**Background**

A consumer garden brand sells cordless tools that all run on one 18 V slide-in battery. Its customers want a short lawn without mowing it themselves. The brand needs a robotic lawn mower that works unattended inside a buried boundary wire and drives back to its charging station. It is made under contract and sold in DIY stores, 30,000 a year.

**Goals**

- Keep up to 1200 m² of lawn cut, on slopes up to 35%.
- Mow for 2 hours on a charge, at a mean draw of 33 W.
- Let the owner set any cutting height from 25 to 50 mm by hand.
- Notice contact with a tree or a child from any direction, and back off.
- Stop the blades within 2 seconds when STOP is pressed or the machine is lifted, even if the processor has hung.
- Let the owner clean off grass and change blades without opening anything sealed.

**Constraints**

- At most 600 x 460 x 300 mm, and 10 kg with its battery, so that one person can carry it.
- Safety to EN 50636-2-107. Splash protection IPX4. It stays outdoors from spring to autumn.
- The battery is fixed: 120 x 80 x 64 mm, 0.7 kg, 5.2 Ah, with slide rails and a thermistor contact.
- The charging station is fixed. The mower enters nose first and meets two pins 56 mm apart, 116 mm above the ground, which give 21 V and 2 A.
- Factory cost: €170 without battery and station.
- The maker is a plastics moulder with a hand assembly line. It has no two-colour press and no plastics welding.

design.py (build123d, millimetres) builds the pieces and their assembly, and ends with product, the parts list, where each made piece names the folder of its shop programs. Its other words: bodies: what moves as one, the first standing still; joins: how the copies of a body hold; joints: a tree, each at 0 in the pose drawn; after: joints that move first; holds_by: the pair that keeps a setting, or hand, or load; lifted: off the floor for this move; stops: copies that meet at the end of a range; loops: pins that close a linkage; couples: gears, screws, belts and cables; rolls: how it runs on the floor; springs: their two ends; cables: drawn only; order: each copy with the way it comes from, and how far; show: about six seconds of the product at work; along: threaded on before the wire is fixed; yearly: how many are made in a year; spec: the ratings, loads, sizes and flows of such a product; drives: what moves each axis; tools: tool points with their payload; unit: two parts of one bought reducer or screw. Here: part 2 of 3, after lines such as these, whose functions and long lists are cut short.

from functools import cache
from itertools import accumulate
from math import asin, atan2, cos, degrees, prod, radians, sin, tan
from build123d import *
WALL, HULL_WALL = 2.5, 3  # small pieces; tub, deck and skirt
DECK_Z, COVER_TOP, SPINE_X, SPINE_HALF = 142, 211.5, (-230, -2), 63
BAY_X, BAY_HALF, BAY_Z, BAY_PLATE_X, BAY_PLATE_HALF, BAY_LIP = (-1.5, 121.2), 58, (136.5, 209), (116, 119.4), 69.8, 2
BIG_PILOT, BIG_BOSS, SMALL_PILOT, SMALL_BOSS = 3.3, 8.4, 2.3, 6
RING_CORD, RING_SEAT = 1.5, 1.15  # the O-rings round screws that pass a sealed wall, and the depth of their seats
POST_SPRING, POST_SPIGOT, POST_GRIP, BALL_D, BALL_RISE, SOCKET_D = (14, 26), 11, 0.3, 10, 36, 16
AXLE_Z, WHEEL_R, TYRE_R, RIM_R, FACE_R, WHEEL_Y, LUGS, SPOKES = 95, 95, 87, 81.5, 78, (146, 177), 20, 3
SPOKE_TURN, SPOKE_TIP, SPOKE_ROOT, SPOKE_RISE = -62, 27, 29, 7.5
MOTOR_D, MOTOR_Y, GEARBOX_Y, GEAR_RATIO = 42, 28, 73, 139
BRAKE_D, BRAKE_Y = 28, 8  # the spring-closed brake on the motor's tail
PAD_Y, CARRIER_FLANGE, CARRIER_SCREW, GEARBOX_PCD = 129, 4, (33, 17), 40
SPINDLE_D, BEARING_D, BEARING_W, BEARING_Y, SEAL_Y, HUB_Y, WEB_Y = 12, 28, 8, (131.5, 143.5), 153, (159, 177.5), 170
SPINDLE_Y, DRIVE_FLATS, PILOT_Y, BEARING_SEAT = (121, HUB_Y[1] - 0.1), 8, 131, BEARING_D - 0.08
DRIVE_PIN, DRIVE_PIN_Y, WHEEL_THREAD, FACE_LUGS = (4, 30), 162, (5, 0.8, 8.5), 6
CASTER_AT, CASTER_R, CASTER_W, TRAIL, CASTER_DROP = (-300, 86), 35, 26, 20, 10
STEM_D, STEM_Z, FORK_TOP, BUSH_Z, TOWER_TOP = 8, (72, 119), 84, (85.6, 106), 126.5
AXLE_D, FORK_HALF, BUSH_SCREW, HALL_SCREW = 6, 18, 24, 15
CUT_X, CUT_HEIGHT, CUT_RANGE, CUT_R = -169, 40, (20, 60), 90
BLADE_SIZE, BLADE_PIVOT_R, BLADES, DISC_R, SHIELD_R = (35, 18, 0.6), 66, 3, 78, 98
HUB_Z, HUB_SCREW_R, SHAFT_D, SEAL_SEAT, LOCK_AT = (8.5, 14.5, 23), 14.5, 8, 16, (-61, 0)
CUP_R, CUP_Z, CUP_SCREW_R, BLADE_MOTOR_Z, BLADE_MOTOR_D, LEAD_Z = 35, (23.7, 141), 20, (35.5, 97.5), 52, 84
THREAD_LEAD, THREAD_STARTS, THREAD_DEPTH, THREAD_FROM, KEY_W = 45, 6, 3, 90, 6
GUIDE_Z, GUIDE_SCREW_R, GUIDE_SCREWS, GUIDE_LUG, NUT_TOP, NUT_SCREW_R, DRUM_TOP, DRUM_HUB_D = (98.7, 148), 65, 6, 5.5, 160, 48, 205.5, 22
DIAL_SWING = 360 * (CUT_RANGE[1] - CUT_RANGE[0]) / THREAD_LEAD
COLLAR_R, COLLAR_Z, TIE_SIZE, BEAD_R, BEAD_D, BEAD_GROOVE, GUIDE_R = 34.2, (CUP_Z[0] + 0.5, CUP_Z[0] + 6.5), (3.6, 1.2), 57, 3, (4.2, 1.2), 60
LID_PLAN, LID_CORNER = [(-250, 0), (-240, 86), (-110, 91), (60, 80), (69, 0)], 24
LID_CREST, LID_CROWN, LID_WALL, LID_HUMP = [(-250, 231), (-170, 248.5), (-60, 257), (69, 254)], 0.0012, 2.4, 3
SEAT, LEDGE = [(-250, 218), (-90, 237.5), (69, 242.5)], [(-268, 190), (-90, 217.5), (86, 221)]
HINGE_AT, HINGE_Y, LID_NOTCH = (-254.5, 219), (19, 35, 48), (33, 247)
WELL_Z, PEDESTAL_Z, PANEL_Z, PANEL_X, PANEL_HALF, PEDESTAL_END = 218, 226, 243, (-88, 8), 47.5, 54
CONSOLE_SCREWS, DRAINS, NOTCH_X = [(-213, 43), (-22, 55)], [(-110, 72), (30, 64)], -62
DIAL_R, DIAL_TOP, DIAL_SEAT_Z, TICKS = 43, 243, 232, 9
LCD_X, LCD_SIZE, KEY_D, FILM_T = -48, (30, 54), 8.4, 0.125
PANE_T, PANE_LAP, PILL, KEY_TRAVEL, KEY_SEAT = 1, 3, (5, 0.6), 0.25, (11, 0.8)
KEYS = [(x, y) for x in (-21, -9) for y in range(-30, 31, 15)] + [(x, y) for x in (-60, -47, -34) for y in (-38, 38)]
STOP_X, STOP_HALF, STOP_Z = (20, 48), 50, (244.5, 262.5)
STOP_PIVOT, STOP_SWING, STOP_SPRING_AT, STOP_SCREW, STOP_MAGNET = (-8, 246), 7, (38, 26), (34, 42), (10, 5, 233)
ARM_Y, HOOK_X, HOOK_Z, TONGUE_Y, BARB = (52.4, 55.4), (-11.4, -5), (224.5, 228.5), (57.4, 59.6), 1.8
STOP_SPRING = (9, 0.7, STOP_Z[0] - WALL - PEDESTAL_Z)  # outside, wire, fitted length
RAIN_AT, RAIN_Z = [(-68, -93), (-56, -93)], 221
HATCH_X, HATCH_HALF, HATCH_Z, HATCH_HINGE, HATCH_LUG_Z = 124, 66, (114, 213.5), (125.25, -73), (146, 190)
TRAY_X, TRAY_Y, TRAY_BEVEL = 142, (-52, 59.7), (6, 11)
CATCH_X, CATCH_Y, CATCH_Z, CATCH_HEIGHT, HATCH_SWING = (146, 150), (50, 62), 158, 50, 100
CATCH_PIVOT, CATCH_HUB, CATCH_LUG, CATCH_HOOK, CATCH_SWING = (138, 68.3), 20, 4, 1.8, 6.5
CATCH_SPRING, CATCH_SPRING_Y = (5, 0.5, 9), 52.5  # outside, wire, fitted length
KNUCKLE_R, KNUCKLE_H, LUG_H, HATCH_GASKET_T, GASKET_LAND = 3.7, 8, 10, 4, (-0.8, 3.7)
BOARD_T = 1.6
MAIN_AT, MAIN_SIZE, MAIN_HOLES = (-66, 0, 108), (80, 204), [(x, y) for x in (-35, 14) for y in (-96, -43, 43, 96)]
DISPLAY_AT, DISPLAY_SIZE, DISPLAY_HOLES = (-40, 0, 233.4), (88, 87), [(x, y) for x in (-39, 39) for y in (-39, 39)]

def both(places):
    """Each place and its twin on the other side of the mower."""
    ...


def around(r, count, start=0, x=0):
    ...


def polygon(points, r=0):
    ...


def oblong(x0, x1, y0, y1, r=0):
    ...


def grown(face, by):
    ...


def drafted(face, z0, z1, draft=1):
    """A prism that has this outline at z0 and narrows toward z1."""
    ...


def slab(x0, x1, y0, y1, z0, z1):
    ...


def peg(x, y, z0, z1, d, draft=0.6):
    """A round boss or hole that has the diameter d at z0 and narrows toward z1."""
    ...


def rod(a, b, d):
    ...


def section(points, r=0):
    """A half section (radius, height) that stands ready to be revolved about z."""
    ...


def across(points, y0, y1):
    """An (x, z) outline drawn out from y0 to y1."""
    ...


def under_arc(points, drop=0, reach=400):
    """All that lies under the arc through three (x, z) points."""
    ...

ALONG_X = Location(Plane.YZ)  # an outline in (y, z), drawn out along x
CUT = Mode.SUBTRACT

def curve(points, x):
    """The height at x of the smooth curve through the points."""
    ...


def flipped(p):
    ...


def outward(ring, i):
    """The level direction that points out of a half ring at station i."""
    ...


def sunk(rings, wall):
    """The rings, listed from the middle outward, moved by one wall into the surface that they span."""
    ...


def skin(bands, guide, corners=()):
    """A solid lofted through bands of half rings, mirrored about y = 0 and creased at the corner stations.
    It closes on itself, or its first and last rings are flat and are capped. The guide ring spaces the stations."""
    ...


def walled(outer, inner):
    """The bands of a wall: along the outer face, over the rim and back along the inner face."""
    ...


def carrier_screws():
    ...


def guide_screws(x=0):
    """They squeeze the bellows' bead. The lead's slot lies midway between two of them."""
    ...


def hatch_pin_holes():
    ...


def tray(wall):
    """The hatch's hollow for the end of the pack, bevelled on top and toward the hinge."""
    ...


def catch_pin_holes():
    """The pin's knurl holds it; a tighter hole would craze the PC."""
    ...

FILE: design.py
def make_hatch():
    (hx, hy), floor = HATCH_HINGE, CATCH_X[0] - CATCH_SPRING[2]
    r, taper, reach = KNUCKLE_R - 0.02, 10 * tan(radians(HATCH_SWING - 90)), TRAY_Y[0] + 3.5
    strap = [(hx - r, hy), (HATCH_X, 1 - HATCH_HALF), (HATCH_X + 1, reach), (HATCH_X + 6.8, reach), (HATCH_X + 6.8, 1 - HATCH_HALF), (hx + r, hy)]
    heel = [(hx + r - taper, hy - 10), (hx - r + taper, hy - 10)]
    with BuildPart() as hatch:
        add(ALONG_X * drafted(oblong(-HATCH_HALF, HATCH_HALF, *HATCH_Z, 9), HATCH_X, HATCH_X + WALL, 0))
        add(tray(0))
        fillet(hatch.edges().group_by(Axis.X)[-1], 2.5)
        for z, way in zip(HATCH_LUG_Z, (-1, 1)):
            a, b = z + way * 0.3, z + way * (KNUCKLE_H + 0.3)
            band = [ALONG_X * drafted(oblong(hy - 12, -40, a, b), hx, hx + s * 7, 0.6) for s in (-1, 1)]
            add((peg(hx, hy, a, b, 2 * KNUCKLE_R, 0) + drafted(polygon(strap + heel if way > 0 else strap), a, b, 0)) & (band[0] + band[1]))
            pockets = ((hy + 4.5, TRAY_Y[0] - 0.5, HATCH_X + 8, HATCH_X + WALL), (hy - 8, hy - 3.8, hx - 4, hx + 0.4))
            add([ALONG_X * drafted(oblong(y0, y1, (a + b) / 2 - 1.7, (a + b) / 2 + 1.7), x0, x1, 0.6) for y0, y1, x0, x1 in pockets], mode=CUT)
        for s in (-1, 1):  # lugs for the catch's pin
            a = CATCH_Z + s * (CATCH_HUB / 2 + 0.1)
            add(ALONG_X * drafted(oblong(TRAY_Y[1] - 3, CATCH_PIVOT[1] + 3.9, a, a + s * CATCH_LUG, 0.6), hx, CATCH_PIVOT[0] + 3.6, 0.55))
        add([tray(WALL), *hatch_pin_holes(), *catch_pin_holes()], mode=CUT)
        add(ALONG_X * peg(CATCH_SPRING_Y, CATCH_Z, TRAY_X - 1, floor - 2, CATCH_SPRING[0] + 5.2))  # the spring's cup
        add(ALONG_X * peg(CATCH_SPRING_Y, CATCH_Z, TRAY_X, floor, CATCH_SPRING[0] + 0.9), mode=CUT)
    return hatch.part


def make_catch():
    """A rocker whose hook falls in behind the cover's face plate. Its pin stands in line with the hook and takes the gasket's load;
    a thumb on the bar swings the hook out, until the spring's spigot meets the floor of its cup."""
    (near, far), (left, right), (px, py), hook, swing = CATCH_X, CATCH_Y, CATCH_PIVOT, BAY_PLATE_X[0], radians(CATCH_SWING)
    inner, outer, spigot = BAY_PLATE_HALF + 0.1, BAY_PLATE_HALF + 3, CATCH_SPRING[0] - 1.6
    barb = [(hook - 6, outer), (hook - 6, inner + 0.4), (hook - 1, BAY_PLATE_HALF - CATCH_HOOK), (hook, BAY_PLATE_HALF - CATCH_HOOK), (hook, inner)]
    rest = [(HATCH_X - 0.5, inner), (HATCH_X, HATCH_HALF), (HATCH_X + WALL, HATCH_HALF), (HATCH_X + WALL + 0.5, inner)]
    arm = [(px - 3.4, inner), (px - 3.4, py - 2), (px - 1.4, py - 3.4), (px + 3, py - 3.4), (near - 0.8, right - 0.4), (near + 0.5, right - 2), (far - 1, right - 2), (far - 1, right + 0.5), (px + 1.6, outer)]
    tip = px + (near - CATCH_SPRING[2] - px + (py - CATCH_SPRING_Y + spigot / 2) * sin(swing)) / cos(swing)
    with BuildPart() as catch:
        add([drafted(oblong(near, far, left, right, 1.6), CATCH_Z, CATCH_Z + way * CATCH_HEIGHT / 2, 0.55) for way in (-1, 1)])
        fillet([edge for end in (0, -1) for edge in catch.edges().group_by(Axis.Z)[end]], 1.2)
        add([drafted(polygon(barb + rest + arm), CATCH_Z, CATCH_Z + way * (CATCH_HUB / 2 - 0.1), 0.55) for way in (-1, 1)])
        add(rod((tip, CATCH_SPRING_Y, CATCH_Z), (near + 1, CATCH_SPRING_Y, CATCH_Z), spigot))
        add([peg(px, py, CATCH_Z + way * CATCH_HUB / 2, CATCH_Z, PIN_D + 0.3, 0.55) for way in (-1, 1)], mode=CUT)
    return catch.part


PIN_D, PIN_HEAD = 3, (4.6, 1.2)
LID_PIN, STOP_PIN, CATCH_PIN = 2 * HINGE_Y[2] + 0.5, 8, CATCH_HUB + 2 * CATCH_LUG  # lengths
HATCH_PIN_Z = (HATCH_LUG_Z[0] - KNUCKLE_H - 0.5, HATCH_LUG_Z[1] + KNUCKLE_H + 0.3)  # its head and its clip
CLIP_GROOVE = (2.3, 0.64)


def hinge_pin_profile(length):
    """A headed pin that rises from z = 0; a knurl on it is not drawn"""
    r, (head, height) = PIN_D / 2, PIN_HEAD
    return [(0, -height), (head / 2 - 0.3, -height), (head / 2, 0.3 - height), (head / 2, 0), (r, 0), (r, length - 0.4), (r - 0.3, length), (0, length)]


def hinge_pin(length):
    with BuildPart() as pin:
        revolve(section(hinge_pin_profile(length)), Axis.Z)
    return pin.part


def hatch_pin_profile():
    """It slides out once its clip is off, and the body then lifts past the bay."""
    r, groove, (d, width) = PIN_D / 2, HATCH_PIN_Z[1] - HATCH_PIN_Z[0], CLIP_GROOVE
    plain = hinge_pin_profile(groove + 3)
    return [*plain[:5], (r, groove), (d / 2, groove), (d / 2, groove + width), (r, groove + width), *plain[5:]]


def make_hatch_pin():
    with BuildPart() as pin:
        revolve(section(hatch_pin_profile()), Axis.Z)
    return pin.part


def make_catch_pin():
    return hinge_pin(CATCH_PIN)


def make_lid_pin():
    return hinge_pin(LID_PIN)


def make_stop_pin():
    return hinge_pin(STOP_PIN)


@cache
def lid_plan():
    nose, front, waist, back, tail = (Vector(*p) for p in LID_PLAN)
    arcs = [(flipped(front), nose, front), (front, waist, back), (back, tail, flipped(back)), (flipped(back), flipped(waist), flipped(front))]
    face = Face(Wire([Edge.make_three_point_arc(*arc[::-1]) for arc in arcs[::-1]]))
    return face.fillet_2d(LID_CORNER, face.vertices())


def arc_height(points, x):
    arc = Edge.make_three_point_arc(*((a, z, 0) for a, z in points))
    return arc.arc_center.Y + (arc.radius**2 - (x - arc.arc_center.X) ** 2) ** 0.5


def lid_top(p, rise=0):
    return Vector(p.X, p.Y, curve(LID_CREST, p.X) - LID_CROWN * p.Y**2 + rise)


@cache
def lid_bands():
    """Outer bands, inner bands and guide ring of the lid: a hump over dial and keypad, a crown and a rounded shoulder."""
    plan = []
    for edge, count in zip((e for e in lid_plan().edges().sort_by(Axis.X) if e.center().Y > -1), (4, 2, 5, 2, 4)):
        plan += [p for p in (edge @ (k / count) for k in range(count + 1)) if p.Y > -1e-6 and all((p - q).length > 0.1 for q in plan)]
    plan.sort(key=lambda p: -atan2(abs(p.Y), p.X + 90))
    edge = [Vector(p.X, abs(p.Y), arc_height(SEAT, p.X) + 0.3) for p in plan]
    crown = [lid_top(p - outward(edge, i) * 10) for i, p in enumerate(edge)]
    shoulder = [[p - outward(edge, i) * inset + Vector(0, 0, (q.Z - p.Z) * share) for i, (p, q) in enumerate(zip(edge, crown))] for inset, share in ((4.5, 0.8), (1.2, 0.42))]
    hump = [Vector(CUT_X - 54 * cos(radians(a)), 54 * sin(radians(a))) for a in (0, 20, 40, 52, 65)]
    hump += [Vector(*p) for p in ((-160, 54), (-112, 55), (-66, 55.5), (-28, 56), (-4, 56), (6, 53), (11, 45), (12, 24), (12, 0))]
    apex = Vector(-25, 0)
    field = [[lid_top(a + (b - a) * t) for a, b in zip(hump, crown)] for t in (0, 0.5)]
    inner_hump = [p - outward(hump, i) * 4 for i, p in enumerate(hump)]
    top = [[lid_top(q, LID_HUMP * (0.2 + 0.8 * (12 - q.X) / 231)) for q in (apex + (p - apex) * t for p in inner_hump)] for t in (0.02, 0.35, 0.68, 1)]
    top[0] = [Vector(p.X, p.Y, top[0][6].Z) for p in top[0]]
    rings = [*top, *field, crown, *shoulder, edge]
    inside = [[p - Vector(0, 0, LID_WALL) for p in ring] for ring in rings[:6]] + sunk(rings[5:], LID_WALL)[1:]
    inside[-1] = [Vector(p.X, p.Y, arc_height(SEAT, p.X) + 0.3) for p in inside[-1]]
    outer, inner = ([r[:4], r[3:5], r[4:7], r[6:]] for r in (rings, inside))
    return outer, inner, [(a + b) / 2 for a, b in zip(edge, field[0])]


LID_KNUCKLES = [(-HINGE_Y[2], -HINGE_Y[1]), (-HINGE_Y[0], HINGE_Y[0]), (HINGE_Y[1], HINGE_Y[2])]
HEEL = (8, 10.5)  # where the lid's heel bears, from the hinge
HEEL_STOPS = [s * y for s in (-1, 1) for y in (5, HINGE_Y[0] - 5, HINGE_Y[1] + 3.6, HINGE_Y[2] - 2)]


def lid_edge(y):
    """Where the lid's front edge lies."""
    return LID_PLAN[0][0] + y * y / 750


def hinge_holes(d):
    x, z = HINGE_AT
    return [rod((x, 0, z), (x, s * 160, z), d) for s in (-1, 1)]


def stop_window():
    return drafted(oblong(STOP_X[0] - 2.3, STOP_X[1] + 2.3, -STOP_HALF - 1.6, STOP_HALF + 1.6, 7), 270, 246, 1)


def finger_notch():
    half, top = LID_NOTCH
    return ALONG_X * drafted(polygon([(-half - 8, top - 12), (half + 8, top - 12), (half, top), (-half, top)], 2), LID_PLAN[-1][0] - 9, 200, 0)


def tongue_notch(side):
    """Takes the nose of the STOP lever's hook."""
    return slab(HOOK_X[1] - 4, HOOK_X[1] + 0.3, side * (TONGUE_Y[0] - 1), side * 160, HOOK_Z[0] - 0.3, HOOK_Z[1] + 1)


def lid_tongue(side):
    """Hangs from the crown; its slanted tip pushes the hook aside as the lid shuts."""
    (near, far), front, low = TONGUE_Y, HOOK_X[1] - 0.2 - BARB, WELL_Z + 1.2
    top = lid_top(Vector(front + 10, far)).Z - 1.2
    blade = drafted(oblong(front - 0.25, front + 22, side * near, side * far), top, low, 0.55)
    return blade & across([(front - 1, top), (front - 1, HOOK_Z[0]), (front + 3.4, low), (front + 7, low), (front + 21, top)], -far, far)


def lid_rib(y):
    """Leads a knuckle's load into the crown."""
    edge, z, length = lid_edge(y), HINGE_AT[1], 25 + abs(y) / 4
    crown = [(edge + reach, lid_top(Vector(edge + reach, y)).Z - drop) for reach, drop in ((length, LID_WALL + 0.2), (length, 1.3), (10.5, 1.2))]
    return drafted(oblong(edge, edge + 40, y - 0.95, y + 0.95), z + 22, z, 0.6) & across([(edge + 1.6, z + 0.6), (edge + 3, z + 0.6), *crown, (edge + 5, z + 9.8), (edge + 2.2, z + 5)], -60, 60)


def knuckle_pockets():
    """They core out the lid's knuckles from below, between the ribs."""
    x, z = HINGE_AT
    spans = [(a, (b - a - 2) / count, k) for (a, b), count in zip(LID_KNUCKLES, (2, 3, 2)) for k in range(count)]
    return [drafted(oblong(x + 3.5, max(x + 5.7, lid_edge(a + (k + 0.5) * pitch) - 0.4), a + 2.1 + k * pitch, a - 0.1 + (k + 1) * pitch), z - 4, z + 2.8, 0.6) for a, pitch, k in spans]


def make_lid():
    outer, inner, guide = lid_bands()
    x, z = HINGE_AT
    with BuildPart() as lid:
        add(skin(walled(outer, inner), guide))
        for a, b in LID_KNUCKLES:  # with a heel that stops the lid upright
            edge = lid_edge((a + b) / 2)
            add([rod((x, a, z), (x, b, z), 7), across([(x - HEEL[1], z), (x - HEEL[0] + 0.5, z), (x - 1.5, z - 2.9), (x + 1.5, z - 3), (edge - 0.3, z - 0.8), (edge + 2.6, z + 0.3), (edge + 3.8, z + 6.6), (edge + 1.2, z + 6.6), (x - 1, z + 4.2), (x - HEEL[1], z + 2.6)], a, b)])
            add([lid_rib(a + 1 + (b - a - 2) * k / 3) for k in range(4)] if a < 0 < b else [lid_rib(y) for y in (a + 1, (a + b) / 2, b - 1)])
        add([lid_tongue(side) for side in (-1, 1)])
        add([stop_window(), finger_notch(), *knuckle_pockets(), *hinge_holes(3.2), *(tongue_notch(side) for side in (-1, 1))], mode=CUT)
    return lid.part


def compartment(by=0):
    return grown(oblong(PANEL_X[0], PEDESTAL_END, -PANEL_HALF, PANEL_HALF, 6), by)


def stop_hall_screws():
    return [(STOP_SPRING_AT[0], s * HALL_SCREW) for s in (-1, 1)]


def display_screws():
    return [(DISPLAY_AT[0] + x, y) for x, y in DISPLAY_HOLES]


def console_parting():
    return under_arc(LEDGE, WALL)


def stop_holes(d):
    x, z = STOP_PIVOT
    return [rod((x, s * (PANEL_HALF - 1), z), (x, s * 160, z), d) for s in (-1, 1)]


def pane_outline(by=0):
    w, h = (side / 2 + PANE_LAP + by for side in LCD_SIZE)
    return oblong(LCD_X - w, LCD_X + w, -h, h, 2)


def make_console():
    plan, (hx, hz), (px, pz), floor = lid_plan(), HINGE_AT, STOP_PIVOT, WELL_Z - WALL
    pressed = Location((px, 0, pz), (0, STOP_SWING, 0)) * slab(0, 80, -60, 60, STOP_Z[0] - WALL - pz, 20)
    panel = oblong(*PANEL_X, -PANEL_HALF, PANEL_HALF, 6)
    with BuildPart() as console:
        # wall with the lid's seat, and the ledge that runs under the shell
        add(drafted(grown(plan, -0.4), 188, 250) & under_arc(SEAT))
        add(drafted(grown(plan, 17), 185, 240, 0) & under_arc(LEDGE))
        add([drafted(oblong(hx - 0.21, hx + 9.5, y - 1.6, y + 1.6), 190, hz - HEEL[0], 0.6) for y in HEEL_STOPS])
        for s in (-1, 1):  # hinge lugs, and buffers for the shell
            a, b = sorted((s * HINGE_Y[0], s * HINGE_Y[1]))
            add([drafted(oblong(hx - 3.9, hx + 7.5, a + 0.1, b - 0.1), 190, hz - 1.5, 0.6), slab(hx - 3.6, hx + 3.6, a + 0.4, b - 0.4, hz - 1.5, hz), rod((hx, a + 0.4, hz), (hx, b - 0.4, hz), 7.2)])
            add(drafted(oblong(-142, -138.5, s * 91.3 - 4, s * 91.3 + 4), 205, 228, 0.6))
        add(drafted(oblong(66, 74.3, -1.75, 1.75), 216, 238, 0.6))
        add([peg(x, y, RAIN_Z - 8, RAIN_Z, 6.6, 0) for x, y in RAIN_AT])
        add(console_parting(), mode=CUT)
        add(drafted(grown(plan, -10.6), 250, WELL_Z), mode=CUT)
        # floor of the well, and the hollow under the seat
        add(drafted(grown(plan, -8.6), WELL_Z + 26, floor) & under_arc(SEAT, 1) - drafted(grown(plan, -10.6), 250, WELL_Z))
        add(drafted(grown(plan, -0.4 - WALL), 188, 250) & under_arc(SEAT, WALL) - drafted(grown(plan, -8.1), 250, floor), mode=CUT)
        # pedestals of dial and STOP bar, keypad panel, and the wall that seals the display
        add([peg(CUT_X, 0, WELL_Z, PEDESTAL_Z, 108, 8), drafted(compartment(), WELL_Z - 1, PEDESTAL_Z), drafted(panel, WELL_Z - 1, PANEL_Z), drafted(compartment(), WELL_Z - 1, COVER_TOP + 2)])
        add([peg(CUT_X, 0, floor, PEDESTAL_Z - WALL, 103.6, 8), drafted(compartment(-2.2), COVER_TOP, PEDESTAL_Z - WALL), drafted(grown(panel, -2.2), COVER_TOP, PANEL_Z - WALL)], mode=CUT)
        add([peg(x, y, PANEL_Z - 1, DISPLAY_AT[2] + BOARD_T, SMALL_BOSS) for x, y in display_screws()])
        add([peg(x, y, PEDESTAL_Z - 1, PEDESTAL_Z - 8, SMALL_BOSS) for x, y in stop_hall_screws()])
        for s in (-1, 1):  # the STOP lever's lugs, its rest and end stops, and the springs' spigots
            a, b = s * (PANEL_HALF - 0.6), s * (ARM_Y[0] - 0.3)
            add([drafted(oblong(px - 3.6, px + 3.6, s * (PANEL_HALF - 1), s * ARM_Y[0]), WELL_Z - 1, PANEL_Z, 0.6), slab(px - 3.3, px + 3.3, a, b, PANEL_Z, pz), rod((px, a, pz), (px, b, pz), 6.6)])
            add(drafted(oblong(HOOK_X[1] - 0.24, HOOK_X[1] + 2.6, a, s * (ARM_Y[1] + 0.6)), WELL_Z - 1, HOOK_Z[0] - 0.5, 0.55))
            add(drafted(oblong(STOP_X[1] - 9, STOP_X[1] - 2, s * (PANEL_HALF - 4.5), s * (PANEL_HALF - 1.5)), PEDESTAL_Z - 1, STOP_Z[0], 0.6) - pressed)
            add(peg(STOP_SPRING_AT[0], s * STOP_SPRING_AT[1], PEDESTAL_Z, PEDESTAL_Z + 4, 7, 3))
        # openings, and the ticks of the height scale
        w, h = LCD_SIZE
        holes = [peg(CUT_X, 0, floor, 240, DRUM_HUB_D + 1, 0), *hinge_holes(2.95), *stop_holes(2.95), *(peg(x, y, PANEL_Z - 3, PANEL_Z, KEY_D + 0.6, 0) for x, y in KEYS)]
        holes += [drafted(oblong(px - 1.8, px + 1.8, s * PANEL_HALF, s * (ARM_Y[0] - 1.8)), floor, PANEL_Z - WALL, 0.55) for s in (-1, 1)]
        holes += [peg(x, y, PANEL_Z, PANEL_Z - KEY_SEAT[1], KEY_SEAT[0], 10) for x, y in KEYS]
        holes += [drafted(oblong(hx - 1.4, hx + 4.6, s * (HINGE_Y[0] + 2.6), s * (HINGE_Y[1] - 2.6)), 185, hz - 5.5, 0.6) for s in (-1, 1)]
        holes += [drafted(oblong(LCD_X - w / 2, LCD_X + w / 2, -h / 2, h / 2, 1), PANEL_Z, PANEL_Z - 3, 0), drafted(pane_outline(0.2), PANEL_Z, PANEL_Z - PANE_T, 0), *(peg(x, y, floor, WELL_Z, 4, 0) for x, y in both(DRAINS))]
        holes += [peg(x, y, floor, WELL_Z, 4.5, 0) for x, y in both(CONSOLE_SCREWS)] + [peg(x, y, PEDESTAL_Z - 3, PEDESTAL_Z + 2, 3.2, 2) for x, y in both([STOP_SPRING_AT])]
        holes += [peg(x, y, DISPLAY_AT[2], PANEL_Z - 1, SMALL_PILOT, 0) for x, y in display_screws()] + [peg(x, y, PEDESTAL_Z - 8, PEDESTAL_Z - 1, SMALL_PILOT, 0) for x, y in stop_hall_screws()]
        holes += [peg(x, y, RAIN_Z - 9, RAIN_Z, 2.95, 0) for x, y in RAIN_AT] + [slab(NOTCH_X - 2, NOTCH_X + 2, -PANEL_HALF - 1, 4 - PANEL_HALF, COVER_TOP, floor)]
        holes += [Location((CUT_X, 0, 0), (0, 0, 90 + DIAL_SWING * (k / (TICKS - 1) - 0.5))) * slab(DIAL_R + 2, DIAL_R + 8 - 2 * (k % 2), -0.6, 0.6, PEDESTAL_Z - 0.4, PEDESTAL_Z) for k in range(TICKS)]
        add(holes, mode=CUT)
    return console.part


def make_console_gasket():
    with BuildPart() as gasket:
        extrude(compartment(1) - compartment(-3.5), 3, dir=(0, 0, 1))
    return gasket.part


NOTCH_LEAD_Z = COVER_TOP + 3


def make_lead_seal():
    """Sealant round the rain leads, in the notch of the wall that seals the display."""
    with BuildPart() as seal:
        add(slab(NOTCH_X - 2, NOTCH_X + 2, 0.1 - PANEL_HALF, 2.2 - PANEL_HALF, COVER_TOP + 2, WELL_Z - WALL))
        add([rod((NOTCH_X + s, -PANEL_HALF, NOTCH_LEAD_Z), (NOTCH_X + s, 3 - PANEL_HALF, NOTCH_LEAD_Z), 1.2) for s in (-1, 1)], mode=CUT)
    return seal.part


def film_outline():
    return oblong(PANEL_X[0] + 1.2, PANEL_X[1] - 1.2, 1.2 - PANEL_HALF, PANEL_HALF - 1.2, 5)


def make_keypad_film():
    """It spans a wide seat round each key, and gives the key's travel at about 3 N."""
    with BuildPart() as film:
        extrude(film_outline(), FILM_T)
    return film.part


def make_lcd_pane():
    with BuildPart() as pane:
        extrude(pane_outline(), PANE_T)
    return pane.part


def make_lcd():
    w, h = LCD_SIZE
    with BuildPart() as lcd:
        extrude(oblong(-w / 2 - 2.5, w / 2 + 2.5, -h / 2 - 2.5, h / 2 + 2.5, 1.5), 5.3)
    return lcd.part


def make_carbon_pill():
    with BuildPart() as pill:
        Cylinder(PILL[0] / 2, PILL[1], align=(Align.CENTER, Align.CENTER, Align.MIN))
    return pill.part


def carbon_pills():
    pill = make_carbon_pill()
    return [Pos(x, y, DISPLAY_AT[2] + BOARD_T + KEY_TRAVEL) * pill for x, y in KEYS]


def make_key_mat():
    low = DISPLAY_AT[2] + BOARD_T
    outline = polygon([(-66, -44), (-7, -44), (-7, -35.8), (-3, -35.8), (-3, 35.8), (-7, 35.8), (-7, 44), (-66, 44), (-66, 32), (-29, 32), (-29, -32), (-66, -32)], 1)
    with BuildPart() as mat:
        add(drafted(outline, low, low + 1.2, 0))
        add([peg(x, y, low, PANEL_Z - KEY_SEAT[1], KEY_D, 1) for x, y in KEYS] + [peg(x, y, low, PANEL_Z - WALL, 2.6, 2) for x, y in both([(-24, 40), (-12, 40), (-15, 7.5)])])
        add([peg(x, y, low, low + 0.8, KEY_D + 2, 5) for x, y in KEYS], mode=CUT)  # leaves a springy web round each key
        add([peg(x, y, PANEL_Z - KEY_SEAT[1], PANEL_Z, KEY_D - 2, 45) for x, y in KEYS])
        add(carbon_pills(), mode=CUT)
    return mat.part


RAIN_PIN = [(0, -11), (1.2, -11), (1.5, -10.5), (1.5, 0), (2.4, 0), (2.4, 1.6), (1.9, 2.8), (1, 3.4), (0, 3.5)]


def make_rain_electrode():
    with BuildPart() as pin:
        revolve(section(RAIN_PIN), Axis.Z)
    return pin.part


def make_stop_bar():
    (front, back), (low, top) = STOP_X, STOP_Z
    outline, ceiling = oblong(front, back, -STOP_HALF, STOP_HALF, 5), top - 3.2
    hollow = drafted(grown(outline, -2.2), low, ceiling)
    with BuildPart() as bar:
        add(drafted(outline, low, top - 0.8))
        fillet(bar.edges().group_by(Axis.Z)[-1], 3.5)
        add(drafted(oblong(front + 7, back - 7, 10 - STOP_HALF, STOP_HALF - 10, 3), top - 0.8, top, 40))
        add(hollow.fillet(1.5, hollow.edges().group_by(Axis.Z)[-1]), mode=CUT)
        add([peg(x, y, ceiling + 1, low, SMALL_BOSS) for x, y in both([STOP_SCREW])])
        add([peg(x, y, low, ceiling, SMALL_PILOT + 0.1, 0.55) for x, y in both([STOP_SCREW])], mode=CUT)
    return bar.part


LEVER_PARTING = STOP_Z[0] - WALL


def make_stop_lever():
    """Carries the bar on two arms that pivot well ahead of it, so that a push from any side stops the mower. Its hooks hold the lid shut"""
    (front, back), (px, pz), (near, far), (d, h, low), mid, sx = STOP_X, STOP_PIVOT, ARM_Y, STOP_MAGNET, LEVER_PARTING, STOP_SPRING_AT[0]
    (heel, toe), (under, over), seat = HOOK_X, HOOK_Z, STOP_Z[0]
    side = [(heel - 1, mid - 3), (heel - 1, pz + 2), (heel + 1, pz + 3.4), (px + 4, pz + 3.4), (front - 2, seat), (back, seat), (back, mid - 1), (toe, mid - 6)]
    nose = polygon([(heel + 0.2, under), (toe - 0.15, under), (toe - 0.15, under + 0.6), (toe - 3, over), (heel + 0.2, over)])
    with BuildPart() as lever:
        add(drafted(oblong(front, back, -near - 1, near + 1), mid, seat, 0))
        add([drafted(oblong(x - 1, x + 1, 8 - STOP_HALF, STOP_HALF - 8), seat, seat + 3) for x in (front + 3.4, back - 3.4)])  # locate the bar
        for s in (-1, 1):
            add([drafted(oblong(heel, back, s * near, s * far), mid, z, 0.55) & across(side, -far, far) for z in (mid - 7, pz + 4)])
            add([drafted(oblong(heel, toe, s * near, s * far), mid, under - 4, 0.55), Plane.XZ * drafted(nose, -s * (far - 1), -s * (TONGUE_Y[1] + 2), 0.55)])
        add([peg(sx, 0, mid, low, d + 4), *(peg(x, y, mid, mid - 3, 7, 3) for x, y in both([STOP_SPRING_AT]))])
        add([peg(sx, 0, low, low + h, d + 0.1, 0), peg(sx, 0, seat, low + h + 2, d - 0.5), *(peg(x, y, seat, mid - 1, 3.2, 2) for x, y in both([STOP_SPRING_AT]))], mode=CUT)
        add([*stop_holes(PIN_D + 0.15), *(peg(x, y, mid, seat, 3.2, 0) for x, y in both([STOP_SCREW]))], mode=CUT)
    return lever.part


def coil(outside, wire, length):
    with BuildPart() as spring:
        revolve(section([(outside / 2 - wire, 0), (outside / 2, 0), (outside / 2, length), (outside / 2 - wire, length)]), Axis.Z)
    return spring.part


def make_stop_spring():
    return coil(*STOP_SPRING)


def make_catch_spring():
    return coil(*CATCH_SPRING)


def make_post_spring():
    return coil(POST_SPRING[0], (POST_SPRING[0] - POST_SPIGOT) / 2, POST_SPRING[1])


def dial_key(z0, z1, play=0):
    """The drum's end, with the two flats that the dial turns."""
    return peg(0, 0, z0, z1, 15 + play) & drafted(oblong(-4.5 - play / 2, 4.5 + play / 2, -9, 9), z0, z1, 0.6)


def dial_body(wall):
    """A low disc, a finger bar along y and a round boss."""
    low = PEDESTAL_Z + 0.8
    crest = [(-DIAL_R, DIAL_TOP - 7), (0, DIAL_TOP - 1), (DIAL_R, DIAL_TOP - 7)]
    disc = Solid.revolve(section([(0, low), (DIAL_R - wall, low), (DIAL_R - 0.3 - wall, low + 3.6 - wall), (DIAL_R - 4, low + 5.4 - wall), (0, low + 5.4 - wall)]), 360, Axis.Z)
    bar = drafted(oblong(wall - 10, 10 - wall, wall + 2.5 - DIAL_R, DIAL_R - 2.5 - wall, 8 - wall), low, DIAL_TOP + 1, 6) & Rot(0, 0, 90) * under_arc(crest, wall, 50)
    return disc + bar + peg(0, 0, low, DIAL_TOP - wall, 32 - 2 * wall, 8)


def make_dial():
    with BuildPart() as dial:
        add(dial_body(0))
        add(dial_body(2.2), mode=CUT)
        add(peg(0, 0, DIAL_TOP - 1, PEDESTAL_Z + 0.8, 19.6))
        add([dial_key(PEDESTAL_Z, DIAL_SEAT_Z, 0.1), peg(0, 0, DIAL_SEAT_Z, DIAL_TOP, 4.5, 0), peg(0, 0, DIAL_TOP, DIAL_TOP - 4, 12.4, 0), peg(0, 0, DIAL_TOP - 4, DIAL_SEAT_Z + WALL, 12.4), peg(0, 0, DIAL_TOP, DIAL_TOP - 1.2, 22.2, 0)], mode=CUT)
        add(drafted(polygon([(-3, 27), (3, 27), (0, 34)]), DIAL_TOP, DIAL_TOP - 7, 0) - Rot(0, 0, 90) * under_arc([(-DIAL_R, DIAL_TOP - 7), (0, DIAL_TOP - 1), (DIAL_R, DIAL_TOP - 7)], 0.4, 50), mode=CUT)
    return dial.part


def make_dial_cap():
    with BuildPart() as cap:
        revolve(section([(0, -1.2), (4.6, -1.2), (4.7, -4.8), (5.8, -4.8), (6.5, -3.8), (6.5, -1.2), (10.8, -1.2), (10.8, -0.2), (10.2, 0.2), (0, 0.2)]), Axis.Z)
    return cap.part


def flats(z0, z1, d, width):
    return peg(0, 0, z0, z1, d, 0) & slab(-width / 2, width / 2, -d, d, z0, z1)

def carrier_moulding(stock=0.35):
    """The carrier as it leaves the mould, with stock in the bearings' seat."""
    face, outer, end, seat = PAD_Y + CARRIER_FLANGE, BEARING_Y[1], SEAL_Y + 5, BEARING_D / 2
    with BuildPart() as carrier:
        add([drafted(polygon([(-39, -23), (-18, -32), (18, -32), (39, -23), (39, 23), (18, 32), (-18, 32), (-39, 23)], 5), PAD_Y, face), peg(0, 0, PAD_Y, PAD_Y - 9, 51.1, 0.55)])
        revolve(section([(0, face), (17, face), (16.7, SEAL_Y), (14, SEAL_Y + 1.5), (13.9, end), (0, end)]), Axis.Z)
        with PolarLocations(0, 4, 45):
            add(drafted(oblong(15, 31, -1.4, 1.4), face, outer + 7) & across([(0, face), (31, face), (31, face + 1), (16, outer + 7), (0, outer + 7)], -5, 5))
        bore = [(seat + 0.4, PAD_Y), (seat - stock + 0.23, PAD_Y + 0.9), (seat - stock, outer + BEARING_W), (9.6, outer + BEARING_W)]
        revolve(section([(0, PAD_Y - 9), (23.55, PAD_Y - 9), (23.45, PAD_Y), *bore, (9.6, SEAL_Y), (11, SEAL_Y), (11, end - 0.6), (11.4, end), (0, end)]), Axis.Z, mode=CUT)
        add([peg(x, y, PAD_Y, face, 4.5, 0) for x, y in carrier_screws()] + [peg(x, y, PAD_Y, face, 3.2, 0) for x, y in around(GEARBOX_PCD / 2, 4)], mode=CUT)
        add([peg(x, y, PAD_Y, PAD_Y + RING_SEAT, 6.7, 0) for x, y in around(GEARBOX_PCD / 2, 4)], mode=CUT)
    return carrier.part


def make_carrier():
    with BuildPart() as carrier:
        add(carrier_moulding())
        add(peg(0, 0, PAD_Y, BEARING_Y[1] + BEARING_W, BEARING_SEAT, 0), mode=CUT)
    return carrier.part


def spindle_profile():
    """(radius, place) from the gearbox end to the wheel's; the seats are k6."""
    (start, end), r, collar = SPINDLE_Y, (SPINDLE_D + 0.01) / 2, BEARING_Y[0] + BEARING_W
    return [(r - 0.6, start), (r, start + 0.6), (r, collar), (7.5, collar), (7.5, BEARING_Y[1]), (r, BEARING_Y[1]), (r, end - 0.6), (r - 0.6, end)]


def make_spindle():
    (start, end), (d, pitch, depth) = SPINDLE_Y, WHEEL_THREAD
    with BuildPart() as spindle:
        revolve(section([(0, start), *spindle_profile(), (0, end)]), Axis.Z)
        add([slab(s * DRIVE_FLATS / 2, s * 9, -9, 9, start, PAD_Y) for s in (-1, 1)], mode=CUT)
        add([peg(0, 0, end, end - depth, d, 0), peg(0, 0, end, end - depth - 2 * pitch, d - pitch, 0)], mode=CUT)
        add(rod((0, -SPINDLE_D, DRIVE_PIN_Y), (0, SPINDLE_D, DRIVE_PIN_Y), DRIVE_PIN[0] + 0.1), mode=CUT)
    return spindle.part


def make_wheel_motor_stator():
    with BuildPart() as stator:
        revolve(section([(0, BRAKE_Y), (BRAKE_D / 2, BRAKE_Y), (BRAKE_D / 2, MOTOR_Y), (MOTOR_D / 2 - 1, MOTOR_Y), (MOTOR_D / 2, MOTOR_Y + 1), (MOTOR_D / 2, GEARBOX_Y), (2.55, GEARBOX_Y), (2.55, GEARBOX_Y - 5), (11.4, GEARBOX_Y - 5), (11.4, MOTOR_Y + 10), (2.55, MOTOR_Y + 10), (2.55, BRAKE_Y + 4), (0, BRAKE_Y + 4)]), Axis.Z)
    return stator.part


def make_wheel_motor_rotor():
    with BuildPart() as rotor:
        revolve(section([(0, BRAKE_Y + 4.2), (2.5, BRAKE_Y + 4.2), (2.5, MOTOR_Y + 10.2), (11, MOTOR_Y + 10.2), (11, GEARBOX_Y - 5.2), (2.5, GEARBOX_Y - 5.2), (2.5, GEARBOX_Y + 2), (4, GEARBOX_Y + 2), (4, GEARBOX_Y + 11), (0, GEARBOX_Y + 11)]), Axis.Z)
    return rotor.part


def make_gearbox_case():
    with BuildPart() as case:
        revolve(section([(4.3, GEARBOX_Y), (MOTOR_D / 2, GEARBOX_Y), (MOTOR_D / 2, PAD_Y - 9), (23, PAD_Y - 9), (23, PAD_Y), (13.94, PAD_Y), (13.94, PILOT_Y), (10.05, PILOT_Y), (10.05, PAD_Y - 12), (16.1, PAD_Y - 12), (16.1, GEARBOX_Y + 1.5), (4.3, GEARBOX_Y + 1.5)]), Axis.Z)
        add([peg(x, y, PAD_Y, PAD_Y - 8, 3, 0) for x, y in around(GEARBOX_PCD / 2, 4)], mode=CUT)
    return case.part


def make_gearbox_output():
    with BuildPart() as output:
        revolve(section([(0, GEARBOX_Y + 11.5), (4.3, GEARBOX_Y + 11.5), (4.3, GEARBOX_Y + 1.7), (15.8, GEARBOX_Y + 1.7), (15.8, PAD_Y - 12.2), (10, PAD_Y - 12.2), (10, PAD_Y - 0.3), (0, PAD_Y - 0.3)]), Axis.Z)
        add(flats(SPINDLE_Y[0] - 0.5, PAD_Y, SPINDLE_D + 0.06, DRIVE_FLATS + 0.06), mode=CUT)
    return output.part


def wheel_rim():
    """All that the tyre is moulded round: the rim with its locking teeth."""
    (inner, outer), mid = WHEEL_Y, sum(WHEEL_Y) / 2
    rim = Solid.revolve(section([(0, inner), (RIM_R - 0.3, inner), (RIM_R, mid), (RIM_R - 0.3, outer), (0, outer)]), 360, Axis.Z)
    return rim.fuse(*(Rot(0, 0, 36 * k) * slab(RIM_R - 1, RIM_R + 2, -10, 10, mid - 1.2, mid + 1.2) for k in range(10))).clean()


def make_wheel():
    """The cross pin drives it, and is the seat that the wheel's screw holds its hub on."""
    (inner, outer), (seat, nose), web, (pin, reach) = WHEEL_Y, HUB_Y, WEB_Y, DRIVE_PIN
    slot = oblong(-pin / 2 - 0.12, pin / 2 + 0.12, -reach / 2 - 0.4, reach / 2 + 0.4)
    with BuildPart() as wheel:
        add(wheel_rim())
        revolve(section([(0, inner), (RIM_R - 2.4, inner), (RIM_R - 2.8, web - WALL), (9.2, web - WALL), (9, seat), (0, seat)]), Axis.Z, mode=CUT)
        revolve(section([(0, web), (FACE_R + 0.75, web), (FACE_R + 0.8, web + 2.5), (FACE_R + 0.15, web + 3.3), (FACE_R + 0.15, web + 4.2), (FACE_R + 0.9, web + 5.6), (FACE_R + 0.95, outer), (0, outer)]), Axis.Z, mode=CUT)
        with PolarLocations(0, 10, 18):
            add(drafted(oblong(8, RIM_R - 1.2, -1.1, 1.1), web - 1, inner + 3, 0.6) & across([(8, web), (8, seat + 0.5), (24, seat + 0.5), (62, inner + 3), (90, inner + 3), (90, web)], -5, 5))
        add(drafted(grown(slot, 2.5), web - 1, seat, 0.6))
        add(peg(0, 0, web - 1, nose, 18.4))
        with PolarLocations(0, 6):
            add(drafted(oblong(8, 20, -1.1, 1.1), web - 1, nose, 0.6) & across([(8, web - 1), (20, web - 1), (20, web + 0.5), (8, nose - 0.5)], -5, 5))
        add([peg(0, 0, seat, nose, SPINDLE_D + 0.08, 0), peg(0, 0, seat, seat + 0.5, SPINDLE_D + 1, 45)], mode=CUT)
        add([drafted(slot, seat, web - WALL, 0.55) - peg(0, 0, DRIVE_PIN_Y, web, 19, -0.6), rod((0, -10, DRIVE_PIN_Y), (0, 10, DRIVE_PIN_Y), pin)], mode=CUT)
        add([peg(x, y, web - 3, web, 8, 0) for x, y in around(FACE_R - 8, 2)], mode=CUT)  # a screwdriver pushes the face off through these
    return wheel.part


def make_tyre():
    (inner, outer), mid = WHEEL_Y, sum(WHEEL_Y) / 2
    lug = polygon([(TYRE_R - 2, -3.6), (WHEEL_R, -2.3), (WHEEL_R, 2.3), (TYRE_R - 2, 3.6)])
    with BuildPart() as tyre:
        revolve(section([(0, inner), (TYRE_R - 1.2, inner), (TYRE_R - 0.3, inner + 1), (TYRE_R, mid), (TYRE_R - 0.3, outer - 1), (TYRE_R - 1.2, outer), (0, outer)]), Axis.Z)
        for end, start in ((outer, 0), (inner, 180 / LUGS)):
            with PolarLocations(0, LUGS, start):
                add(drafted(lug, mid, end, 1.5))
        add(wheel_rim(), mode=CUT)
    return tyre.part


def face_body(wall):
    """The wheel's grey face: a raised rim, a dish and three tapering spokes."""
    web, outer = WEB_Y, WHEEL_Y[1]
    dish = Solid.revolve(section([(0, web), (FACE_R - wall, web), (FACE_R - 0.1 - wall, outer - wall / 2), (FACE_R - 1.4 - wall / 2, outer + 1 - wall), (FACE_R - 6 + wall / 2, outer + 1 - wall), (FACE_R - 9.5 + wall / 2, outer - 2.4 - wall), (0, outer - 2.4 - wall)]), 360, Axis.Z)
    star = [(Rot(0, 0, 120 * k) * Pos(*p)).position for k in range(SPOKES) for p in ((FACE_R - 3.2, -SPOKE_TIP / 2), (FACE_R - 3.2, SPOKE_TIP / 2), around(SPOKE_ROOT, 2 * SPOKES)[1])]
    plan = polygon([(p.X, p.Y) for p in star])
    spokes = Solid.make_loft([Pos(0, 0, outer + rise - wall) * plan.outer_wire().offset_2d(-inset - 1.1 * wall, Kind.INTERSECTION) for rise, inset in ((-2.5, 0.1), (SPOKE_RISE + 0.5, 4))], True)
    return dish + (spokes & Solid.revolve(section([(0, web), (FACE_R, web), (FACE_R, outer + 1.2 - wall), (14, outer + SPOKE_RISE - wall), (0, outer + SPOKE_RISE - wall)]), 360, Axis.Z))


def make_wheel_face():
    web = WEB_Y
    barb = section([(FACE_R - 1, web), (FACE_R + 0.1, web), (FACE_R + 0.7, web + 1), (FACE_R + 0.7, web + 2.5), (FACE_R - 1, web + 2.5)])
    with BuildPart() as face:
        add(face_body(0))
        add(face_body(2), mode=CUT)
        with PolarLocations(0, SPOKES):  # notches in the rim beside each spoke's tip
            add([drafted(oblong(FACE_R - 9, FACE_R + 1, s * (SPOKE_TIP / 2 + 0.3), s * (SPOKE_TIP / 2 + 3.3)), WHEEL_Y[1] + 1, WHEEL_Y[1] + 0.2, 30) for s in (-1, 1)], mode=CUT)
        with PolarLocations(0, FACE_LUGS, -4):
            add(Solid.revolve(barb, 8, Axis.Z))
    return face.part


def fork_gap():
    return drafted(oblong(-40, 60, -FORK_HALF + 3, FORK_HALF - 3), 0, STEM_Z[0], 0.6)


def make_caster_fork():
    crown = STEM_Z[0] + 3.6
    side = polygon([(-13, crown), (-13, crown - 12), (TRAIL - 9, CASTER_R - 8), (TRAIL + 9, CASTER_R - 8), (TRAIL + 6, crown - 16), (15, crown)], 5)
    with BuildPart() as fork:
        add([Plane.XZ * drafted(side, 0, s * FORK_HALF) for s in (-1, 1)])
        add(peg(0, 0, STEM_Z[0], FORK_TOP, 15.6, 0))
        add([fork_gap(), peg(0, 0, STEM_Z[0], FORK_TOP, STEM_D - 0.06, 0), rod((TRAIL, -30, CASTER_R), (TRAIL, 30, CASTER_R), AXLE_D + 0.1)], mode=CUT)
    return fork.part


def make_caster_wheel():
    r, half, hub = CASTER_R, CASTER_W / 2, FORK_HALF - 3.8
    with BuildPart() as wheel:
        with BuildSketch(Plane.XZ):
            with BuildLine():
                ThreePointArc((r - 2.2, -half), (r, 0), (r - 2.2, half))
                half_section = [(r - 3.7, half), (r - 3.9, 1.4), (6.3, 1.4), (6, hub), (AXLE_D / 2 + 0.22, hub)]
                Polyline((r - 2.2, half), *half_section, (AXLE_D / 2 + 0.08, 0), *((x, -z) for x, z in half_section[::-1]), (r - 2.2, -half))
            make_face()
        revolve(axis=Axis.Z)
        with PolarLocations(0, 6):
            add([drafted(oblong(5, r - 2.4, -1, 1), 0, s * 7) for s in (-1, 1)])
    return wheel.part


def make_caster_bush():
    low, top = BUSH_Z
    with BuildPart() as bush:
        add([drafted(polygon([(-4, -BUSH_SCREW - 4.5), (4, -BUSH_SCREW - 4.5), (11, 0), (4, BUSH_SCREW + 4.5), (-4, BUSH_SCREW + 4.5), (-11, 0)], 3), low, low + 3, 0), peg(0, 0, low + 3, top, 14.2, 0.55)])
        add([*(peg(0, 0, (low + top) / 2, z, STEM_D + 0.1, -0.55) for z in BUSH_Z), *(peg(0, s * BUSH_SCREW, low, low + 3, 3.2, 0) for s in (-1, 1))], mode=CUT)
    return bush.part


def pin_profile(d, length, head, groove_d, groove_at):
    """A headed pin that rises from z = 0, with the groove for a clip."""
    r = d / 2
    return [(0, -2.5), (head / 2 - 0.4, -2.5), (head / 2, -2.1), (head / 2, 0), (r, 0), (r, groove_at), (groove_d / 2, groove_at), (groove_d / 2, groove_at + 0.8), (r, groove_at + 0.8), (r, length - 0.5), (r - 0.5, length), (0, length)]


STEM = (STEM_D, STEM_Z[1] - STEM_Z[0], 12, 6, BUSH_Z[1] + CASTER_DROP - STEM_Z[0])
CASTER_AXLE = (AXLE_D, 2 * FORK_HALF + 3, 10, 5, 2 * FORK_HALF + 0.1)


def make_caster_stem():
    with BuildPart() as stem:
        revolve(section(pin_profile(*STEM)), Axis.Z)
    return stem.part


def make_caster_axle():
    with BuildPart() as axle:
        revolve(section(pin_profile(*CASTER_AXLE)), Axis.Z)
    return axle.part


def helix_tooth(outline, start, end, steps=4):
    """A piece of right-hand thread between two angles; its (radius, height) outline holds at angle 0."""
    turns = [start + (end - start) * k / steps for k in range(steps + 1)]
    return Solid.make_loft([Location((0, 0, THREAD_LEAD * a / 360), (0, 0, a)) * section(outline).outer_wire() for a in turns])


NUT_MID = (GUIDE_Z[1] + NUT_TOP) / 2
THREAD_PITCH = THREAD_LEAD / THREAD_STARTS


def cup_thread():
    """The six starts, broken off at the mould's parting and at the two keyways."""
    crest, pieces = CUP_R + THREAD_DEPTH, []
    tooth = [(CUP_R - 0.6, -2.9), (crest, -0.82), (crest, 0.82), (CUP_R - 0.6, 2.9)]
    for start, sx, sy in ((15, 1, 1), (93, -1, 1), (195, -1, -1), (273, 1, -1)):
        piece = helix_tooth(tooth, start, start + 72) & drafted(polygon([(sx * (KEY_W / 2 + 0.2), 0), (sx * 33.6, 0), (sx * 32.2, sy * 40), (sx * (KEY_W / 2 + 0.7), sy * 40)]), -10, 60, 0)
        box = piece.bounding_box()
        lifts = (NUT_MID - CUT_HEIGHT + THREAD_PITCH * (k + 0.5) for k in range(-12, 6))
        pieces += [Pos(0, 0, z) * piece for z in lifts if box.min.Z + z > THREAD_FROM - 3 and box.max.Z + z < CUP_Z[1] + 5]
    return pieces


def cup_room():
    return peg(0, 0, CUP_Z[1], CUP_Z[0] + 3, 2 * CUP_R - 4.4, 0.55)


def lead_slot():
    """Open to the rim, so that the motor goes in with its plug on."""
    return drafted(oblong(CUP_R - 5, CUP_R + 1.5, -3.7, 3.7), CUP_Z[1], LEAD_Z - 4, 0.55)


def make_motor_cup():
    (low, top), seat, can = CUP_Z, BLADE_MOTOR_Z[0], BLADE_MOTOR_D / 2 + 0.2
    rib = [(can, low + 2), (can, seat), (can + 0.25, seat + 25), (CUP_R - 2.5, seat + 42), (CUP_R - 1.5, seat + 42), (CUP_R - 1.5, low + 2)]
    with BuildPart() as cup:
        revolve(section([(0, low), (COLLAR_R - 0.6, low), (COLLAR_R, low + 0.6), (COLLAR_R + 0.06, COLLAR_Z[1]), (CUP_R, COLLAR_Z[1]), (CUP_R, top), (0, top)]), Axis.Z)
        add(cup_thread())
        add(slab(-50, 50, -50, 50, top, top + 20), mode=CUT)
        add([slab(sx * (KEY_W / 2 + 0.2), sx * (KEY_W / 2 + 2.2), sy * (CUP_R - 1), sy * (CUP_R + 2.7), low + 12, THREAD_FROM - 4) for sx in (-1, 1) for sy in (-1, 1)])
        add(cup_room(), mode=CUT)
        with PolarLocations(0, 6, 30):  # centre the motor before its shaft meets the seal
            add(drafted(oblong(can - 1, CUP_R, -1.2, 1.2), low + 2, seat + 42, 0.55) & across(rib, -5, 5))
        add([peg(0, 0, low + 2, seat - 0.2, 21), *(peg(x, y, low + 2, seat, BIG_BOSS) for x, y in around(CUP_SCREW_R, 6))])
        add([peg(0, 0, low, seat, 10, 0), peg(0, 0, low + 3, seat, SEAL_SEAT, 0), peg(0, 0, seat, seat - 0.8, SEAL_SEAT + 1.6, 45), lead_slot()], mode=CUT)
        add([peg(x, y, low, seat, 4.2, 0) for x, y in around(CUP_SCREW_R, 3)] + [peg(x, y, low, seat - 1.4, BIG_PILOT, 0) for x, y in around(CUP_SCREW_R, 3, 60)], mode=CUT)
    return cup.part


def make_height_nut():
    low, bore, lug = GUIDE_Z[1], CUP_R + THREAD_DEPTH + 0.15, CUP_R + 0.3
    tooth = [(bore + 0.6, -3.2), (lug, -1.2), (lug, 1.2), (bore + 0.6, 3.2)]
    with BuildPart() as nut:
        revolve(section([(bore + 0.07, low), (bore + 3, low), (bore + 3.1, NUT_MID), (bore + 3, NUT_TOP), (bore + 0.07, NUT_TOP), (bore, NUT_MID)]), Axis.Z)
        with Locations((0, 0, NUT_MID)), PolarLocations(0, THREAD_STARTS):
            add(helix_tooth(tooth, -5, 5, 2))
        with PolarLocations(0, 3):
            add([solid for z in (low + 2, NUT_TOP) for solid in (peg(NUT_SCREW_R, 0, NUT_MID, z, SMALL_BOSS + 0.6), drafted(oblong(bore + 2, NUT_SCREW_R - 2, -1.4, 1.4), NUT_MID, z))])
        add([peg(x, y, low, NUT_TOP, SMALL_PILOT + 0.2) for x, y in around(NUT_SCREW_R, 3)], mode=CUT)
    return nut.part


def make_drum():
    bore, hub, shoulder = CUP_R + THREAD_DEPTH + 1.2, DRUM_HUB_D / 2, PEDESTAL_Z + 0.4
    stop = 180 - DIAL_SWING / 2 - 4
    with BuildPart() as drum:
        revolve(section([(bore, NUT_TOP), (bore + 2.5, NUT_TOP), (bore + 2, DRUM_TOP), (hub + 0.2, DRUM_TOP), (hub, shoulder), (0, shoulder), (0, shoulder - 5), (4, shoulder - 5), (4.2, shoulder - WALL), (hub - 2.6, shoulder - WALL), (hub - 2.3, DRUM_TOP - WALL), (bore - 0.5, DRUM_TOP - WALL)]), Axis.Z)
        add(dial_key(shoulder - 1, DIAL_SEAT_Z))
        with PolarLocations(0, 3):
            add(drafted(oblong(bore + 1, NUT_SCREW_R + 4, -4.5, 4.5, 2), NUT_TOP, NUT_TOP + WALL, 0))
        for s in (-1, 1):  # end stops
            add(Rot(0, 0, s * stop) * slab(27, 37, 0, -s * 2, DRUM_TOP - 1, DRUM_TOP + 2.8))
        add([peg(0, s * 4.7, DIAL_SEAT_Z, shoulder - 0.5, 2.4) for s in (-1, 1)], mode=CUT)
        add([peg(x, y, DRUM_TOP - WALL, DRUM_TOP, 11, 0) for x, y in around(21, 6)], mode=CUT)  # the motor's warm air rises through these
        add([peg(0, 0, DIAL_SEAT_Z, shoulder - 5, BIG_PILOT, 0), *(peg(x, y, NUT_TOP, NUT_TOP + 3, 3.2, 0) for x, y in around(NUT_SCREW_R, 3))], mode=CUT)
    return drum.part


def make_guide():
    (low, top), bore, step = GUIDE_Z, CUP_R + THREAD_DEPTH + 0.2, 180 / GUIDE_SCREWS
    with BuildPart() as guide:
        revolve(section([(bore + 0.5, low), (GUIDE_R, low), (GUIDE_R - 0.1, low + 5), (GUIDE_R - 2.4, low + 5), (GUIDE_R - 2.5, low + WALL), (bore + 3.5, low + WALL), (bore + 3, top), (bore, top)]), Axis.Z)
        with PolarLocations(0, GUIDE_SCREWS, step):
            add(drafted(oblong(55, GUIDE_SCREW_R + GUIDE_LUG, -GUIDE_LUG, GUIDE_LUG, 4), low, low + WALL, 0))
        with PolarLocations(0, 2 * GUIDE_SCREWS - 1, step, 360 - step):
            add(drafted(oblong(bore + 2, 58.5, -1.1, 1.1), low + 1, low + 32, 0.55) & across([(0, low), (58.5, low), (58.5, low + 4), (bore + 2, low + 32), (0, low + 32)], -5, 5))
        for s in (-1, 1):  # keys
            add(drafted(oblong(-KEY_W / 2, KEY_W / 2, s * (CUP_R + 2.7) - 2.5, s * (CUP_R + 2.7) + 2.5) , top, low, 0.55) & peg(0, 0, low, top, 2 * bore + 3, 0))
        add([peg(x, y, low, low + 4, 4.5, 0) for x, y in guide_screws()], mode=CUT)
        add(drafted(oblong(bore - 4, bore + 6, -4.5, 4.5), top, low + WALL, 0.6), mode=CUT)  # the slot for the motor's lead
    return guide.part


BEAD_Z = GUIDE_Z[0] - BEAD_GROOVE[1]


def bellows_profile():
    """The inner and the outer line of the bellows' wall, from its collar on the cup up to its bead."""
    (low, neck), top, bore = (CUT_HEIGHT + z for z in COLLAR_Z), GUIDE_Z[0] - 0.05, COLLAR_R - 0.3
    folds = [(49.6 if k % 2 else CUP_R + 3.6, neck + (top - neck) * k / 5) for k in range(1, 5)]
    inside = [(bore, low), (bore, neck), (CUP_R + 0.2, neck), *folds, (50, top), (BEAD_R, top)]
    return inside, [(bore + 2.7, low), (bore + 2.7, low + 0.8), (bore + 1.8, low + 0.8), (bore + 1.8, neck - 1.2), *((r + 2.6, z) for r, z in folds), (50.6, top - 1.1), (BEAD_R, top - 1.1)]


def make_bellows():
    inside, outside = bellows_profile()
    with BuildPart() as bellows:
        revolve(section(inside + outside[::-1]), Axis.Z)
        with Locations((0, 0, BEAD_Z)):
            Torus(BEAD_R, BEAD_D / 2)
    return bellows.part


def make_shield():
    top = CUP_Z[0] - 1.2
    with BuildPart() as shield:
        revolve(section([(10, top - WALL), (10, top), (54, top), (SHIELD_R - 6, 16), (SHIELD_R - 1, 11), (SHIELD_R, 2), (SHIELD_R - WALL, 2), (SHIELD_R - 3.3, 9.9), (SHIELD_R - 7.2, 13.7), (53.8, top - WALL), (13, top - WALL), (12.9, 16), (10.1, 16)]), Axis.Z)
        add([peg(x, y, top, CUP_Z[0], 9, 0) for x, y in around(CUP_SCREW_R, 3, 60)])
        add(peg(*LOCK_AT, top - 3, top, 10.6))
        add(peg(*LOCK_AT, 0, top, 6.4, 0), mode=CUT)  # a screwdriver through this hole and the disc's locks the disc
        add([peg(x, y, 0, 30, d, 0) for d, r, count, start in ((4.5, CUP_SCREW_R, 3, 60), (9.8, CUP_SCREW_R, 3, 0)) for x, y in around(r, count, start)], mode=CUT)
    return shield.part


SHAFT_FLAT = SHAFT_D / 2 - 1


def shaft_end(z0, z1, play, draft):
    return peg(0, 0, z0, z1, SHAFT_D + play, draft) & drafted(oblong(-9, SHAFT_FLAT + play / 2, -9, 9), z0, z1, draft)


def hub_casting():
    low, flange, top = HUB_Z
    with BuildPart() as hub:
        revolve(section([(0, low), (20, low), (19.8, low + 3.4), (8.2, low + 3.4), (7.8, top), (0, top)]), Axis.Z)
        add([peg(x, y, low + 1, flange, 8.4, 2) for x, y in around(HUB_SCREW_R, 3)])
        add([shaft_end(low + 3.5, top, 0.02, -0.55), peg(0, 0, low, low + 3.5, 4.5, 2), *(peg(x, y, low, flange, 3, 2) for x, y in around(HUB_SCREW_R, 3))], mode=CUT)
    return hub.part


def make_hub():
    with BuildPart() as hub:
        add(hub_casting())
        add([peg(x, y, HUB_Z[0], HUB_Z[1], 4, 0) for x, y in around(HUB_SCREW_R, 3)], mode=CUT)
    return hub.part


def make_disc():
    seat, low = HUB_Z[0], 1
    with BuildPart() as disc:
        revolve(section([(5, seat - WALL), (26, seat - WALL), (37, low), (DISC_R, low), (DISC_R - 0.1, low + 6), (DISC_R - 2, low + 6), (DISC_R - 2.2, low + WALL), (37.6, low + WALL), (26.6, seat), (22.4, seat), (22.3, seat + 2), (20.3, seat + 2), (20.25, seat), (5, seat)]), Axis.Z)
        add([peg(x, y, low + 1, low + 8.5, 10) for x, y in around(BLADE_PIVOT_R, BLADES)])
        with PolarLocations(0, 6, 30):
            add(drafted(oblong(33, DISC_R - 1, -0.9, 0.9), low + 2.2, low + 5.5))
        add([peg(x, y, low, low + 7.3, 5, 0) for x, y in around(BLADE_PIVOT_R, BLADES)] + [peg(x, y, 0, 12, 4.3, 0) for x, y in around(HUB_SCREW_R, 3)], mode=CUT)
        add(peg(*LOCK_AT, 0, 12, 6.4, 0), mode=CUT)
    return disc.part


BLADE_HOLE, BLADE_BEVEL, BLADE_CORNER = 6.2, 15, 1
BLADE_TIP = (CUT_R**2 - (BLADE_SIZE[1] / 2 - BLADE_CORNER / 2) ** 2) ** 0.5 - BLADE_PIVOT_R


def make_blade():
    length, width, t = BLADE_SIZE
    with BuildPart() as blade:
        extrude(oblong(BLADE_TIP - length, BLADE_TIP, -width / 2, width / 2, BLADE_CORNER), t)
        Cylinder(BLADE_HOLE / 2, 4, mode=CUT)
        land = t / tan(radians(BLADE_BEVEL))
        add([ALONG_X * drafted(polygon([(s * width / 2, 0), (s * (width / 2 - land), t), (s * width, t), (s * width, 0)]), -length, length, 0) for s in (-1, 1)], mode=CUT)
    return blade.part


BLADE_SCREW = [(0, -3.9), (4.2, -3.9), (5, -3.1), (5, -1.1), (3, -1.1), (3, 0), (1.5, 0), (1.5, 1), (2, 1), (2, 5.6), (1.6, 6), (0, 6)]  # M4 shoulder screw with a relief, z = 0 on the insert


def make_blade_screw():
    with BuildPart() as screw:
        revolve(section(BLADE_SCREW), Axis.Z)
        with BuildSketch(Plane.XY.offset(-3.9)):
            RegularPolygon(1.5, 6, major_radius=False)
        extrude(amount=2, mode=CUT)
    return screw.part


def make_blade_motor_stator():
    (low, top), r, pilot = BLADE_MOTOR_Z, BLADE_MOTOR_D / 2, SEAL_SEAT / 2 - 0.05
    with BuildPart() as stator:
        revolve(section([(4.05, low - 2.5), (pilot, low - 2.5), (pilot, low), (r, low), (r, top - 2), (r - 2, top), (0, top), (0, top - 4), (4.05, top - 4), (4.05, top - 13), (14.4, top - 13), (14.4, low + 10), (4.05, low + 10)]), Axis.Z)
        add([peg(x, y, low, low + 8, 4, 0) for x, y in around(CUP_SCREW_R, 3)], mode=CUT)
    return stator.part


def make_blade_motor_rotor():
    (low, top), tip = BLADE_MOTOR_Z, HUB_Z[0] + 3.5
    with BuildPart() as rotor:
        revolve(section([(0, tip), (3.4, tip), (4, tip + 1.2), (4, low + 10.2), (14, low + 10.2), (14, top - 13.2), (4, top - 13.2), (4, top - 4.2), (0, top - 4.2)]), Axis.Z)
        add(across([(SHAFT_FLAT, tip), (SHAFT_FLAT, HUB_Z[2] + 0.2), (SHAFT_FLAT + 2, HUB_Z[2] + 4.2), (SHAFT_FLAT + 2, tip)], -5, 5), mode=CUT)  # the flat runs out in a ramp, for the seal's lip
        add(peg(0, 0, tip, tip + 10, 4, 0), mode=CUT)
    return rotor.part


def board(size, holes):
    with BuildPart() as pcb:
        extrude(oblong(-size[0] / 2, size[0] / 2, -size[1] / 2, size[1] / 2, 2), BOARD_T)
        with Locations(*holes):
            Cylinder(1.6, 3 * BOARD_T, mode=CUT)
    return pcb.part


def make_main_board():
    return board(MAIN_SIZE, MAIN_HOLES)
